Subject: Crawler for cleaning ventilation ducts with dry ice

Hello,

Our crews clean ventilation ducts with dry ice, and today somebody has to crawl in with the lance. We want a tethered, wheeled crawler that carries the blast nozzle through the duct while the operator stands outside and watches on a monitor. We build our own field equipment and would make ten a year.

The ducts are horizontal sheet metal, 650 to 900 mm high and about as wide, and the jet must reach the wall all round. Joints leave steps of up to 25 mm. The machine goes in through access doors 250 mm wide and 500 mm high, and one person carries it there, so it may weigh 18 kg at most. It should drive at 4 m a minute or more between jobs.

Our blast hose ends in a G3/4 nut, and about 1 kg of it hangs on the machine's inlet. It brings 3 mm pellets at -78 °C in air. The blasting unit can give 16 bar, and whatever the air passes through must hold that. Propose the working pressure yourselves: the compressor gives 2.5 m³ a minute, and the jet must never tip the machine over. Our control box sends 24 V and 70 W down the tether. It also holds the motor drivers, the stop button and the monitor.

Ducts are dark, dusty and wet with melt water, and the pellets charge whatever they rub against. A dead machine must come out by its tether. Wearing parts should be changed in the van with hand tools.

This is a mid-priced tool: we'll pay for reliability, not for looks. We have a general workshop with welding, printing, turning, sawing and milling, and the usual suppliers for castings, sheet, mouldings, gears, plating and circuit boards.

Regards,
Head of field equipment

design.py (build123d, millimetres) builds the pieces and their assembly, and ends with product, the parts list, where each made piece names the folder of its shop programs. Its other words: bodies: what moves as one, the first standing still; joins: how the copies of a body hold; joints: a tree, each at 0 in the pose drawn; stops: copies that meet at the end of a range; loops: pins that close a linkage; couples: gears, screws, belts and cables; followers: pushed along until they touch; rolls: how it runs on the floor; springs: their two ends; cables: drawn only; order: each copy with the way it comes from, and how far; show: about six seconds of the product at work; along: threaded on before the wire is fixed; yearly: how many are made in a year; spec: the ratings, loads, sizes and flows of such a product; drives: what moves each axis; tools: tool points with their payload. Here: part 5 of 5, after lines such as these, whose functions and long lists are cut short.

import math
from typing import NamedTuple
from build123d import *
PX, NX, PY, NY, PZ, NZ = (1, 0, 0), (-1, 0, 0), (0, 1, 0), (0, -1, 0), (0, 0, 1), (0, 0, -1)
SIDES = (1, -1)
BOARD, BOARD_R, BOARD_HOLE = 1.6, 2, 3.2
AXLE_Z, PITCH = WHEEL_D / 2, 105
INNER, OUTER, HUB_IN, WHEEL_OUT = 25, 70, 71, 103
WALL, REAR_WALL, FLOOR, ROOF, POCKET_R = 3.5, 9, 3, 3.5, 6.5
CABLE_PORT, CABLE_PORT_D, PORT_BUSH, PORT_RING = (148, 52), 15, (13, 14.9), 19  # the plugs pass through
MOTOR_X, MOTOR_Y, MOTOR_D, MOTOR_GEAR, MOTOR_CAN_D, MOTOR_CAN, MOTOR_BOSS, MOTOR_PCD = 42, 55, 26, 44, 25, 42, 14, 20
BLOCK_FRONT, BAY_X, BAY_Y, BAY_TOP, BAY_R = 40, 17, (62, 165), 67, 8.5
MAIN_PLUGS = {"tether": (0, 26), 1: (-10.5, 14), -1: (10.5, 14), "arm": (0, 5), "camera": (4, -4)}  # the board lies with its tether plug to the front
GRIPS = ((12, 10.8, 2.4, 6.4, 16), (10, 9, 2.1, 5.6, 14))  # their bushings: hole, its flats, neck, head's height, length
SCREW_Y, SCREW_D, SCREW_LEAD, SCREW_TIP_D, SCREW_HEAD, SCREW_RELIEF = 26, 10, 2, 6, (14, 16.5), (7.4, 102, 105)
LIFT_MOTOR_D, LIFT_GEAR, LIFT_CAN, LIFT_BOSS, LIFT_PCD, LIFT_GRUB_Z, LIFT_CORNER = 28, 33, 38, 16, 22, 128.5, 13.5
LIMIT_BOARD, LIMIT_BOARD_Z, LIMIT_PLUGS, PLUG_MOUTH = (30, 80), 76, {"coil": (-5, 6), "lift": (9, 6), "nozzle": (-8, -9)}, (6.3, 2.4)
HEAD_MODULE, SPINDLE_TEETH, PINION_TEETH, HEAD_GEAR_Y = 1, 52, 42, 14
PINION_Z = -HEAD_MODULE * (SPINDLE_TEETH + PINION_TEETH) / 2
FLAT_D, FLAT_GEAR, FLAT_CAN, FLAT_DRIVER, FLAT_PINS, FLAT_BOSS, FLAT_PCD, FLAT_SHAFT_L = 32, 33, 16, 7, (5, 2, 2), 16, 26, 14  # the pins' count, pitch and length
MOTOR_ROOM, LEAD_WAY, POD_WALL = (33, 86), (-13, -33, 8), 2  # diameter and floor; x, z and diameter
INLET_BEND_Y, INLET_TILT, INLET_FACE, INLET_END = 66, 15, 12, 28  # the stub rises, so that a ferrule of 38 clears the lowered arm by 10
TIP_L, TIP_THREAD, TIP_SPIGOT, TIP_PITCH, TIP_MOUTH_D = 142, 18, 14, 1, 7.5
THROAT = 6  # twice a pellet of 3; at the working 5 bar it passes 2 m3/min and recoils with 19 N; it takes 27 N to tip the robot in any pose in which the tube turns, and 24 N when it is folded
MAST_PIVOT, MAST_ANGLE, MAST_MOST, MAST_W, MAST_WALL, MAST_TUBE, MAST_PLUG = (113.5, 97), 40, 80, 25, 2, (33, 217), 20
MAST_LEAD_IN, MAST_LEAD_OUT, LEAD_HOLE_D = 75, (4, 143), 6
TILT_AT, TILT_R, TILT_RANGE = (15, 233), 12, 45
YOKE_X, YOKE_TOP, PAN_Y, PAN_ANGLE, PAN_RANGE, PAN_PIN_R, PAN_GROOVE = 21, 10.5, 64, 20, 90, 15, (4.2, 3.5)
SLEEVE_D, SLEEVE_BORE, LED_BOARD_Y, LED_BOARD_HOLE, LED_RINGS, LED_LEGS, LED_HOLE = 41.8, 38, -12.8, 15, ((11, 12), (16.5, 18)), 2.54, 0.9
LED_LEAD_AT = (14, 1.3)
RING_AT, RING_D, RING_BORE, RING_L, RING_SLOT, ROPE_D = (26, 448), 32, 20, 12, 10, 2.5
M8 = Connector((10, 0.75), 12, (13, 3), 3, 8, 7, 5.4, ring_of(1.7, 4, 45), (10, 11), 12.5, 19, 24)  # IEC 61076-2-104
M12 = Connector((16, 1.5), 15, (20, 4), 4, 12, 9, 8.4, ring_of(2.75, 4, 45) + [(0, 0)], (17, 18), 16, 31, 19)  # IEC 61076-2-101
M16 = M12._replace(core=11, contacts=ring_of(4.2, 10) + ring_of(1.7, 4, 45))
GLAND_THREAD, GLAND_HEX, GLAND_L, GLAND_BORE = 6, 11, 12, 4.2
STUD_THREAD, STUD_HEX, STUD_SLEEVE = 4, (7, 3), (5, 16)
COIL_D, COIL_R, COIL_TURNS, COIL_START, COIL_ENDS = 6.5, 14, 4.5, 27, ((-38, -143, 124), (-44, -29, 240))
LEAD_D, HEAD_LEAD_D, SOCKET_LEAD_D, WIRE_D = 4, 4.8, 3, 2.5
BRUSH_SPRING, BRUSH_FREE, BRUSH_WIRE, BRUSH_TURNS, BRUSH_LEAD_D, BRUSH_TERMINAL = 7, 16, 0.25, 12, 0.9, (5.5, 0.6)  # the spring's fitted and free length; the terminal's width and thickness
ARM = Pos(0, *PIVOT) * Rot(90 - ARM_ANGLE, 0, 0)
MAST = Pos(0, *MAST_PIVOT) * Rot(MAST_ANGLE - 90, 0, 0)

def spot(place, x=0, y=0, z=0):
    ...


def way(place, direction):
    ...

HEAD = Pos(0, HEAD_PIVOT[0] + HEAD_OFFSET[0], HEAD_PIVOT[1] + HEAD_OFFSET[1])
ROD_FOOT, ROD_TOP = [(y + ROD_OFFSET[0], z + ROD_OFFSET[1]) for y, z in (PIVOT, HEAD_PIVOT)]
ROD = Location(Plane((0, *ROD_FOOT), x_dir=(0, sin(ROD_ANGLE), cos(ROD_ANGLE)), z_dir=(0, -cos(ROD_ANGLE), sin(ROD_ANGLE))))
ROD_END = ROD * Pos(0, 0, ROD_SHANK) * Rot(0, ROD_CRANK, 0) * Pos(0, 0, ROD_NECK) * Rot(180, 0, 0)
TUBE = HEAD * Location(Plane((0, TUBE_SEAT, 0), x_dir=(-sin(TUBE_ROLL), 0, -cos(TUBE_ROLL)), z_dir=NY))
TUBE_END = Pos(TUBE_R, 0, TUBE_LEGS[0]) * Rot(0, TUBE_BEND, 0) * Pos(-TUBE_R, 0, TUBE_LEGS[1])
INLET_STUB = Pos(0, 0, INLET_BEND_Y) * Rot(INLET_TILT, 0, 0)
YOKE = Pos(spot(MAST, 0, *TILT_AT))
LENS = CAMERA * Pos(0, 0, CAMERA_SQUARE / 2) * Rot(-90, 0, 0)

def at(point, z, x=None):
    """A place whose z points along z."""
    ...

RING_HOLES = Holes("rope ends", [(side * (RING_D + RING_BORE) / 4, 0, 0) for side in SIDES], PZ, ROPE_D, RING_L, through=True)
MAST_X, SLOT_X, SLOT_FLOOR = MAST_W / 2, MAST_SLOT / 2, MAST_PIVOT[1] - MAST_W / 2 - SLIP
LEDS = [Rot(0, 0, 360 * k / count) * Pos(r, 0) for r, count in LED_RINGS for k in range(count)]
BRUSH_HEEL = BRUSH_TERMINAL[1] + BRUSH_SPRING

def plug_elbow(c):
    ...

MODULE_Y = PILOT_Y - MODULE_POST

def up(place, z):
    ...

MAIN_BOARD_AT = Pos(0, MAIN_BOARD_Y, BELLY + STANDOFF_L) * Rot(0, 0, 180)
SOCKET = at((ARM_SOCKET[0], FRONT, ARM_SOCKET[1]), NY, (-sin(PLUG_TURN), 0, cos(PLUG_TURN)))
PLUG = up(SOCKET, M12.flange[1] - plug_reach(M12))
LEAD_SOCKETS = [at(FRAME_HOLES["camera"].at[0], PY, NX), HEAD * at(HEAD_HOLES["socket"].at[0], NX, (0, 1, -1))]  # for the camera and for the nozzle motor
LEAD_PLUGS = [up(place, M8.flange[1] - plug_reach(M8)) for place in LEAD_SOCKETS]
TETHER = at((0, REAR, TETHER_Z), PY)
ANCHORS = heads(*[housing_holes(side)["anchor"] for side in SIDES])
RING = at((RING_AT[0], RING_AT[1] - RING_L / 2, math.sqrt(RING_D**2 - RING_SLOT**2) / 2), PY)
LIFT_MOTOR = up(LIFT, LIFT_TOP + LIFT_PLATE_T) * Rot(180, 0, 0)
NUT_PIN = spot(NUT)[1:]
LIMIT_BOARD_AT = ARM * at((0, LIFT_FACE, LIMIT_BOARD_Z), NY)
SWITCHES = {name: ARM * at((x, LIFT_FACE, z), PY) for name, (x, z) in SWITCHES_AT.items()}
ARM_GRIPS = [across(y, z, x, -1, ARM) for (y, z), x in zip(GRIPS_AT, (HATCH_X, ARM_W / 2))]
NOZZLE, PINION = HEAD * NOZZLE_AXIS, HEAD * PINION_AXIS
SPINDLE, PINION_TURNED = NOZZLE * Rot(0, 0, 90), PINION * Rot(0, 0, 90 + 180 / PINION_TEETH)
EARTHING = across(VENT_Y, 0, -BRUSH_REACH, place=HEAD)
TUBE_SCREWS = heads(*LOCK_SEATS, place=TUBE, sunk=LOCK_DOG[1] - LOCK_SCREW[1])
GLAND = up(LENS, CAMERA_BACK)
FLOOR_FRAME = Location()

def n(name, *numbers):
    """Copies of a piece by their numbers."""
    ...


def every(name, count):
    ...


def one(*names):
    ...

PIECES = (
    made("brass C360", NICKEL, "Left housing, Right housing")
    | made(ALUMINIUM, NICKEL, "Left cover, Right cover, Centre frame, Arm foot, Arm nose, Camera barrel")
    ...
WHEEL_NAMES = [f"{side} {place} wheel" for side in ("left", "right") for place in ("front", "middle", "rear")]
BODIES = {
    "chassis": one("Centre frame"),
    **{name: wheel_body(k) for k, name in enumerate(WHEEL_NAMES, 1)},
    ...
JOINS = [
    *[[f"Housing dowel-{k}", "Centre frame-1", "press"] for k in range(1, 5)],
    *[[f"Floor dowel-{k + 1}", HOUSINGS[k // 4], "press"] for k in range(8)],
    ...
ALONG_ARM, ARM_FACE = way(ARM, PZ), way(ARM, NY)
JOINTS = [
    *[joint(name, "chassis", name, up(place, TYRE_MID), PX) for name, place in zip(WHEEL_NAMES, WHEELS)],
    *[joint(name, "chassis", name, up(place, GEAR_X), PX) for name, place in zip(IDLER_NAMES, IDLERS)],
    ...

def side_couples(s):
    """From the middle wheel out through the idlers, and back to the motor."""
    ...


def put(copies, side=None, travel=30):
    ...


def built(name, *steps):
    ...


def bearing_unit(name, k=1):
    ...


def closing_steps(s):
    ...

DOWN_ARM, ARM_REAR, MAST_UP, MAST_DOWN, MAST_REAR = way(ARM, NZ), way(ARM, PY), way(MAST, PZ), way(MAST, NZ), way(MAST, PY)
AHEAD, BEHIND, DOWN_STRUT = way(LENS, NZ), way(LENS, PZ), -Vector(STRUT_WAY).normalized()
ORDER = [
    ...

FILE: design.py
    built("rod", put(one("Guide rod")), put(n("Rod eye", 1), way(ROD, NZ), 12), put(one("Rod lock nut"), way(ROD_END, NZ), 15), put(n("Rod eye", 2), way(ROD_END, NZ), 12)),
    built("foot", put(one("Arm foot")), put(one("Arm bush", "Strut bush"), PX, 15), put(n("Arm bush", 2) + n("Strut bush", 2), NX, 15), put(["@rod"], NY, 20), put(one("Rod foot pin"), PX, 30), put(n("Rod pin circlip", 1), NX, 6)),
    put(["@foot"], PZ, 20),
    put(every("Foot screw", 4), PZ, 25),
    built("lift screw", put(one("Lift screw")), put(bearing_unit("Lift"), DOWN_ARM, 75), put(one("Lift screw circlip"), DOWN_ARM, 70)),
    built("lift motor", put(one("Lift motor plate")), put(one("Lift gearbox", "Lift motor", "Lift shaft"), ALONG_ARM, 20), put(every("Lift motor screw", 4), DOWN_ARM, 15)),
    built("limit board", put(one("Limit board")), *[put(n("Limit switch", k) + n("Switch plunger", k), ARM_REAR, 6) for k in range(1, len(SWITCHES) + 1)]),
    built(
        "lift drive",
        put(one("Lift frame")),
        put(one("Lift screw bush"), DOWN_ARM, 10),
        put(one("Lift nut"), ARM_FACE, 35),
        put(["@lift screw"], ALONG_ARM, 95),
        put(one("Lift bearing circlip"), ALONG_ARM, 25),
        put(["@lift motor"], ALONG_ARM, 15),
        put(every("Lift plate screw", 4), ALONG_ARM, 15),
        put(one("Lift set screw"), ARM_FACE, 20),
        put(["@limit board"], ARM_FACE, 10),
        put(every("Limit board screw", 3), ARM_FACE, 10),
        put(n("Strut", 1), PX, 8),
        put(n("Strut", 2), NX, 8),
        put(n("Strut circlip", 3), PX, 5),
        put(n("Strut circlip", 4), NX, 5),
        *[put(one(name), DOWN_STRUT, 25) for name in ("Wiper", "Wiper plate")],
        put(every("Wiper screw", 3), DOWN_ARM, 10),
    ),
    put(["@lift drive"], ALONG_ARM, 40),
    put(one("Strut pin"), PX, 40),
    put(n("Strut circlip", 1), PX, 5),
    put(n("Strut circlip", 2), NX, 5),
    built(
        "arm",
        put(one("Arm")),
        built("nose", put(one("Arm nose")), put(n("Head bush", 1), PX, 15), put(n("Head bush", 2), NX, 15), put(one("Head axle"), PX, 45)),
        put(["@nose"], ALONG_ARM, 20),
        put(n("Arm screw", 4, 5), ARM_REAR, 10),
    ),
    put(["@arm"], ALONG_ARM, 230),
    put(n("Arm screw", 1, 2, 3), ARM_REAR, 10),
    put(one("Arm pin"), PX, 50),
    put(one("Arm pin circlip"), NX, 6),
    built("head cover", put(one("Head cover")), put(one("Front seal"), PY, 14), put(one("Bearing cap"), PY, 10), put(one("Bearing cap screw"), NY, 14)),
    built(
        "spindle",
        put(one("Spindle")),
        put(one("Slip ring"), PY, 20),
        put(one("Spindle key"), way(SPINDLE, PX), 6),
        put(one("Spindle gear"), NY, 25),
        put(one("Gear spacer"), NY, 17),
        put(bearing_unit("Spindle", 1), NY, 15),
        put(bearing_unit("Spindle", 2), PY, 28),
        put(one("Tube O-ring"), NY, 38),
        put(["@head cover"], NY, 15),
        put(one("Blast tube"), NY, 40),
        *[put(n("Tube screw", k), way(place, PZ), 10) for k, place in enumerate(TUBE_SCREWS, 1)],
    ),
    built("pinion", put(one("Pinion")), put(bearing_unit("Pinion"), NY, 12)),
    built("nozzle motor", put(one("Nozzle motor plate")), put(one("Nozzle gearbox", "Nozzle motor", "Nozzle motor driver", "Nozzle motor shaft"), PY, 16), put(every("Nozzle motor screw", 4), NY, 12), put(one("Pinion key"), way(PINION_TURNED, PX), 4)),
    built("inlet", put(one("Hose inlet")), put(one("Rotary seal"), NY, 8)),
    built(
        "head",
        put(one("Head body")),
        put(every("Head dowel", 2), NY, 10),
        put(n("Lead socket", 2) + n("Lead socket contacts", 2), NX, 18),
        put(["@nozzle motor"], NY, 80),
        put(every("Nozzle plate screw", 2), NY, 25),
        put(["@pinion"], NY, 15),
        put(one("Head cord"), NY, 15),
        put(["@spindle"], NY, 55),
        put(every("Head screw", 6), NY, 25),
        put(["@inlet"], PY, 25),
        put(every("Inlet screw", 3), PY, 30),
        put(one("Brush holder"), NX, 24),
        put(one("Earthing brush", "Brush spring", "Brush lead", "Brush terminal"), NX, 26),
        put(one("Brush cap"), NX, 8),
        put(one("Lock plug"), NX, 10),
        put(one("Drain"), NZ, 8),
        put(one("Vent valve"), NX, 8),
        put(n("Cheek", 1), PX, 15),
        put(n("Cheek", 2), NX, 15),
        put(n("Cheek screw", 1, 2), PX, 20),
        put(n("Cheek screw", 3, 4), NX, 20),
    ),
    put(["@head"], NY, 90),
    put(n("Stub", 1), PX, 15),
    put(n("Stub", 2), NX, 15),
    put(every("Rod spacer", 2), NZ, 15),
    put(one("Rod head pin"), PX, 65),
    put(n("Rod pin circlip", 2), NX, 12),
    put(one("Head plug") + n("Lead plug ring", 2), NX, 10),
    put(one("Head lead grip"), NX, 12),
    built("hatch", put(one("Hatch")), put(one("Coil grip"), NX, 12), put(one("Hatch gasket"), PX, 12)),
    put(["@hatch"], NX, 12),
    put(every("Hatch screw", 3), NX, 8),
    built("LED board", put(one("LED board")), put(every("LED", len(LEDS)), AHEAD, 5), put(one("Lens ring"), AHEAD, 8)),
    built(
        "barrel",
        put(one("Camera barrel")),
        *[put([name], BEHIND, 45) for name in (*one("Window O-ring", "Window", "Front sleeve"), "@LED board", "Rear sleeve-1")],
    ),
    built(
        "camera",
        put(one("Camera back")),
        put(one("Gland"), BEHIND, 10),
        put(one("Back O-ring"), AHEAD, 5),
        put(one("Board pin"), AHEAD, 6),
        put(every("Module post", 4), AHEAD, 6),
        put(one("Camera module"), AHEAD, 6),
        put(every("Module screw", 4), AHEAD, 8),
        put(["@barrel"], AHEAD, 40),
        put(every("Barrel screw", 4), AHEAD, 45),
        put(one("Camera foot"), NZ, 6),
        put(every("Camera foot screw", 2), NZ, 18),
    ),
    built("pan bolt", put(n("Pivot bolt", 3)), put(n("Spring shim", 3), PZ, 35), put(n("Camera spring", 2), PZ, 35), put(n("Friction washer", 5), PZ, 35)),
    built("tilt bolt", put(n("Pivot bolt", 2)), put(n("Spring shim", 2), NX, 35), put(n("Camera spring", 1), NX, 35)),
    built("mast bolt", put(n("Pivot bolt", 1)), put(n("Spring shim", 1), NX, 35), put(n("Mast spring", 2), NX, 35), put(n("Mast spring", 1), NX, 35)),
    built("yoke", put(one("Yoke")), put(one("Pan stop"), PZ, 8), put(n("Friction washer", 6), PZ, 5), put(["@camera"], PZ, 8), put(["@pan bolt"], NZ, 35)),
    built(
        "mast",
        put(one("Mast tube")),
        put(n("Mast grommet", 1), MAST_REAR, 6),
        put(n("Mast grommet", 2), PX, 6),
        put(one("Mast foot"), MAST_DOWN, 22),
        put(one("Mast top"), MAST_UP, 22),
        put(every("Mast screw", 2), MAST_REAR, 10),
        put(n("Friction washer", 1, 3), PX, 6),
        put(n("Friction washer", 2, 4), NX, 6),
        put(["@yoke"], PY, 30),
        put(["@tilt bolt"], PX, 45),
    ),
    put(["@mast"], MAST_UP, 45),
    put(["@mast bolt"], PX, 50),
    built("belly plate", put(one("Belly plate")), put(every("Board standoff", 4), NZ, 10), put(one("Belly gasket"), PZ, 10), put(one("Main board"), PZ, 5), put(every("Main board screw", 4), PZ, 8)),
    put(["@belly plate"], NZ, 15),
    put(every("Belly screw", 6), NZ, 12),
    *closing_steps(0),
    *closing_steps(1),
    put(one("Bridle ring"), PZ, 10),
    put(one("Plug", "Plug ring"), NY, 12),
    put(one("Camera plug", "Lead plug ring"), PY, 10),
    built("tip", put(one("Tip")), put(one("Tip O-ring"), way(TUBE * TUBE_END, NZ), 15), put(one("Nozzle insert"), way(TUBE * TUBE_END, NZ), 45)),
    put(["@tip"], way(TUBE * TUBE_END, PZ), 25),
]


def cable(d, finish, *points):
    return {"d": d, "finish": finish, "through": list(points)}


def via(body, place, point, heading):
    return [body, list(spot(place, *point)), list(Vector(way(place, heading)).normalized())]


def low(point, heading):
    return via("chassis", FLOOR_FRAME, point, heading)


def coil():
    """Quarter turns of the coiled lead, from its lower end up."""
    start, end = map(Vector, COIL_ENDS)
    axis, quarters = end - start, round(4 * COIL_TURNS)
    place, rise = at(start, tuple(axis), axis.cross(Vector(PX)).cross(axis)), axis.length / quarters
    return [via("chassis", place * Rot(0, 0, COIL_START + 90 * k), (COIL_R, 0, rise * k), (0, COIL_R, 2 * rise / math.pi)) for k in range(quarters + 1)]


def main_plug(name, heading):
    return via("chassis", MAIN_BOARD_AT, (*MAIN_PLUGS[name], BOARD), heading)


def limit_plug(name, heading):
    """The socket's middle and its mouth, which looks up the arm."""
    (x, y), (reach, height) = LIMIT_PLUGS[name], PLUG_MOUTH
    return [via("arm", LIMIT_BOARD_AT, (x, y + ahead, BOARD + height), heading) for ahead in (0, reach)[:: heading[1]]]


def angled_plug(body, place, c, heading):
    return [via(body, place * plug_elbow(c), (0, 0, z), heading) for z in (c.arm - 8, c.arm)[:: heading[2]]]


def cups(body, place, c, heading):
    return via(body, place, (0, 0, -c.tail - c.cups), heading)


def through_grip(k, heading):
    *_, head, length = GRIPS[k]
    return [via("arm", ARM_GRIPS[k], (0, 0, z), heading) for z in (head - length, head)[:: heading[2]]]


def motor_leads(side):
    (y, z), out = CABLE_PORT, (side, 0, 0)
    loop = [low((side * 12, 86, 50), PZ), low((side * 12, 97, 59), PY), low((side * 8, 135, 53), PY)]
    tag = low((side * MOTOR_X, MOTOR_Y + MOTOR_GEAR + MOTOR_CAN + 4, AXLE_Z - MOTOR_CAN_D / 3), (side, -0.5, -0.6))
    return cable(WIRE_D, "red rubber", main_plug(side, PZ), *loop, low((side * BAY_X, y, z - 3), out), low((side * (INNER + WALL), y, z - 3), out), tag)


# Supply, all from the control box over the tether, whose stop button cuts the four motor outputs and the blast valve:
# left and right drive: 24 V, reversing drivers limited to 1.2 A each, to 0.6 A while the nozzle turns, and off while the lift runs; tether socket, main board, red leads through the cable ports
# lift: 24 V, reversing driver limited to 0.7 A; main board, arm socket, coiled lead, limit board with its switches and diodes, motor
# fold: lowering halts at the sweep stop, where the turning tube still clears the floor; with the tube parked, a key feeds the lift by a fifth core, past that switch
# nozzle: 15 to 24 V sets its speed, either way, 1.5 A; main board, arm socket, coiled lead, limit board, whose cut-out opens it below the sweep stop;
#   there a bridge turns it into plus, minus, speed and direction, which go by the four cores of the head's plug to the driver in the motor
# blast: the regulator is locked at 5 bar, and over 5.5 bar a pressure switch keeps the blast valve shut, since from just over 6 bar the jet could tip the folded robot;
#   the control box also keeps the valve shut while the nozzle motor has no current
# camera: 24 V, 0.1 A through the fuse to a 12 V converter on the main board; plug on the frame, grey lead through the mast; video returns on the tether's coaxial line
# light: 24 V, 0.1 A from the dimmer; grey lead; LED board
# earth: the carbon brush on the slip ring bonds the turning spindle to the head; the leads' screens and the boards' screws bond head, arm and chassis to the tether's earth core
# Each lead in the bay has a loop, so that the belly plate comes 40 down with its plugs in
CABLES = [
    cable(LEAD_D, "black rubber", cups("chassis", TETHER, M16, NZ), low((4, 122, 50), (0, -1, 0.45)), low((2, 94, 60), NY), low((0, 80, 46), NZ), main_plug("tether", NZ)),  # tether socket to main board
    *[motor_leads(side) for side in SIDES],  # left and right drive
    cable(  # main board to arm socket
        SOCKET_LEAD_D, "black rubber",
        main_plug("arm", PZ),
        low((5, 96, 48), PZ),
        low((7, 110, 63), PY),
        low((-2, 138, 58), (-0.4, 1, -0.2)),
        low((-BAY_X, CABLE_PORT[0] + 2, CABLE_PORT[1] + 2), NX),
        low((-INNER - WALL, CABLE_PORT[0] + 2, CABLE_PORT[1] + 2), NX),
        low((-41, 148, 62), (-0.4, -0.7, 1)),
        low((-42, 134, 66), NY),
        low((-39, 100, 67), NY),
        low((-36, 60, 75.5), NY),
        low((-36, 20, 75.5), NY),
        low((-36, -80, 72), NY),
        cups("chassis", SOCKET, M12, PZ),
    ),
    cable(
        COIL_D, "black rubber",
        *angled_plug("chassis", PLUG, M12, PZ),
        low((-58, -159, 97), (0.2, 0.2, 1)),
        low((-44, -153, 115), (1, 0.4, 0.4)),
        *coil(),
        via("arm", ARM_GRIPS[0], (-7, 8, 21), (0.8, -0.8, -1)),
        *through_grip(0, NZ),
        via("arm", ARM, (5, -1, 135), NZ),
        *limit_plug("coil", NY),
    ),
    cable(  # lift motor
        WIRE_D, "red rubber",
        *limit_plug("lift", PY),
        via("arm", ARM, (13, -2, 109), PZ),
        via("arm", ARM, (13, 2, 209), PZ),
        via("arm", ARM, (6, 10, 229), PY),
        via("arm", LIFT_MOTOR, (LIFT_MOTOR_D / 3, 0, -LIFT_GEAR - LIFT_CAN - 5), PZ),
    ),
    cable(  # limit board to the head's plug
        HEAD_LEAD_D, "black rubber",
        *limit_plug("nozzle", PY),
        via("arm", ARM, (-12, -8, 102), PZ),
        via("arm", ARM, (-6, -8, 160), PZ),
        via("arm", ARM, (4, 14, 260), PZ),
        *through_grip(1, PZ),
        via("head", HEAD, (-80, 100, -92), (0, -1, 0.3)),  # slack for the whole lift
        *angled_plug("head", LEAD_PLUGS[1], M8, NZ),
    ),
    cable(  # the head's socket to the nozzle motor
        WIRE_D, "red rubber",
        cups("head", LEAD_SOCKETS[1], M8, NZ),
        via("head", HEAD, (LEAD_WAY[0], 54, LEAD_WAY[1]), PY),
        via("head", HEAD, (LEAD_WAY[0], MOTOR_ROOM[1] - 8, LEAD_WAY[1]), PY),
        via("head", HEAD, (-FLAT_D / 3, MOTOR_ROOM[1] - 1.5, LEAD_WAY[1] - 5), NZ),
        via("head", HEAD, (-FLAT_D / 3, MOTOR_ROOM[1] - 1.5, PINION_Z + 4), NZ),
    ),
    cable(SOCKET_LEAD_D, "black rubber", main_plug("camera", PZ), low((-7, 102, 49), PZ), low((-7, 115, 63), PY), cups("chassis", LEAD_SOCKETS[0], M8, PZ)),  # main board to camera socket
    cable(  # camera and light
        LEAD_D, "#9a9a9a plastic",
        *angled_plug("chassis", LEAD_PLUGS[0], M8, PZ),
        low((-43, 202, 63), (0, 1, 0.3)),  # slack for the whole fold
        low((-40, 230, 90), (0.2, -0.2, 1)),
        via("mast", MAST, (-16, 36, MAST_LEAD_IN - 5), (1, -0.4, 0.2)),
        via("mast", MAST, (0, MAST_X, MAST_LEAD_IN), NY),
        via("mast", MAST, (0, 0, MAST_LEAD_IN + 16), PZ),
        via("mast", MAST, (-3, MAST_LEAD_OUT[0], MAST_LEAD_OUT[1] - 15), PZ),
        via("mast", MAST, (MAST_X - 1, *MAST_LEAD_OUT), PX),
        via("yoke", YOKE, (26, -56, -30), (0, 1, 0.15)),
        via("yoke", YOKE, (25, 53, -18), (0, 1, 0.1)),
        via("yoke", YOKE, (8, 104, -8), (-0.6, 1, 0.5)),
        via("camera", LENS, (0, 18, 60), NY),
        via("camera", GLAND, (0, 0, GLAND_L), NZ),
        via("camera", LENS, (0, 0, MODULE_Y), NZ),
    ),
    *[  # ring light
        cable(1.2, finish, via("camera", LENS, (4, y, MODULE_Y), PZ), via("camera", LENS, (10, y, 9), PX), via("camera", LENS, (16, y, 2), NZ), via("camera", LENS, (LED_LEAD_AT[0], y, LED_BOARD_Y + BOARD), NZ))
        for y, finish in ((-LED_LEAD_AT[1], "red rubber"), (LED_LEAD_AT[1], "black rubber"))
    ],
    cable(  # bridle, left
        ROPE_D, "stainless steel",
        via("chassis", ANCHORS[0], (0, 0, 6), PZ),
        via("chassis", ANCHORS[0], (0, 0, STUD_SLEEVE[1]), PZ),
        low((70, 235, 20), (0.5, 1, -0.3)),
        low((83, 300, 15), PY),
        low((66, 388, 15), (-0.35, 1, 0)),
        via("chassis", RING, RING_HOLES.at[0], PZ),
        via("chassis", up(RING, RING_L), RING_HOLES.at[0], PZ),
    ),

    cable(  # bridle, right
        ROPE_D, "stainless steel",
        via("chassis", ANCHORS[1], (0, 0, 6), PZ),
        via("chassis", ANCHORS[1], (0, 0, STUD_SLEEVE[1]), PZ),
        low((-32, 261, 30), (0.22, 1, -0.15)),
        low((4, 404, 16), (0.25, 1, -0.04)),
        via("chassis", RING, RING_HOLES.at[1], PZ),
        via("chassis", up(RING, RING_L), RING_HOLES.at[1], PZ),
    ),
]

TIP_MOUTH, HOSE_MOUTH = spot(TUBE * TUBE_END, z=TIP_L - 2), spot(NOZZLE * INLET_STUB, z=INLET_END - 2)
product = {
    "name": "Six-wheeled dry ice duct cleaning crawler",
    "yearly": 10,
    "pieces": PIECES,
    "bodies": BODIES,
    "joins": JOINS,
    "joints": JOINTS,
    "loops": [{"between": ["guide rod", "head"], "at": [0, *ROD_TOP], "axis": list(PX)}, {"between": ["struts", "lift nut"], "at": [0, *NUT_PIN], "axis": list(PX)}],
    "couples": [
        *side_couples(0),
        *side_couples(1),
        {"follows": "lift screw", "drive": "lift nut", "ratio": -360 / SCREW_LEAD, "between": ["Lift screw-1", "Lift nut-1"]},
        {"follows": "nozzle pinion", "drive": "nozzle", "ratio": -SPINDLE_TEETH / PINION_TEETH, "between": ["Pinion-1", "Spindle gear-1"]},
    ],
    "followers": [
        *[{"joint": name, "between": [f"Switch plunger-{k}", "Lift nut-1"], "toward": -1} for k, name in enumerate(SWITCHES, 1)],
        {"joint": "earthing brush", "between": ["Earthing brush-1", "Slip ring-1"], "toward": -1},
    ],
    "springs": [{"copy": "Brush spring-1", "from": ["head", list(spot(EARTHING, z=BRUSH_TERMINAL[1]))], "to": ["earthing brush", list(spot(EARTHING, z=BRUSH_HEEL))]}],  # it presses a new brush with 0.9 N and a worn one with 0.36 N
    "stops": [
        *[{"joint": "mast", "at": angle, "between": ["Mast foot-1", "Mast bracket-1"]} for angle in (-MAST_ANGLE, MAST_MOST - MAST_ANGLE)],
        *[{"joint": "camera tilt", "at": side * TILT_RANGE, "between": ["Yoke-1", "Mast top-1"]} for side in SIDES],
        *[{"joint": "camera pan", "at": side * PAN_RANGE - PAN_ANGLE, "between": ["Camera foot-1", "Pan stop-1"]} for side in SIDES],
    ],
    "rolls": {"along": list(NY), "wheels": [[name, f"Tyre-{k}"] for k, name in enumerate(WHEEL_NAMES, 1)]},
    "drives": [
        *[{"joint": WHEEL_NAMES[3 * s + 1], "by": [f"Drive gearbox-{s + 1}", f"Drive shaft-{s + 1}"], "rated": 4.5, "peak": 7, "speed": 90} for s in (0, 1)],
        {"joint": "lift", "by": ["Lift gearbox-1", "Lift shaft-1"], "rated": 20.5, "peak": 35, "speed": 2.5},  # 750 N on the least lever of 27.8 mm; the screw locks itself
        {"joint": "nozzle", "by": ["Nozzle gearbox-1", "Nozzle motor shaft-1"], "rated": 1.4, "peak": 2.5, "speed": 360},  # 23.5 mN m at 4800 rpm, through 64:1 at 80 % and 52:42 at 95 %
    ],
    "tools": [{"on": "Hose inlet-1", "at": list(HOSE_MOUTH), "payload_kg": 1}],
    "cables": CABLES,
    "order": ORDER,
    "show": [
        {"move": {"lift": -40, "camera pan": -PAN_ANGLE}, "seconds": 1.5},
        {"light": True, "seconds": 0.5},
        {"move": {"roll": 200, "nozzle": 720}, "seconds": 3, "steady": True},
        {"move": {"lift": 0, "mast": 20, "camera tilt": -25, "nozzle": 1080}, "seconds": 1.5},
    ],
    "spec": {
        "grams": 13000,
        "volts": 24,
        "watts": 70,
        "mates": [["Hose inlet-1", "G3/4"]],
        "loads": [{"in": "Blast tube-1", "bar": 16}],
        "flows": [{"of": "air", "bar": 16, "in": list(HOSE_MOUTH), "out": list(TIP_MOUTH), "bore": THROAT}],  # it blasts at 5 bar, and holds the 16 that the blasting unit can give; the air carries dry ice at -78 C
    },
}
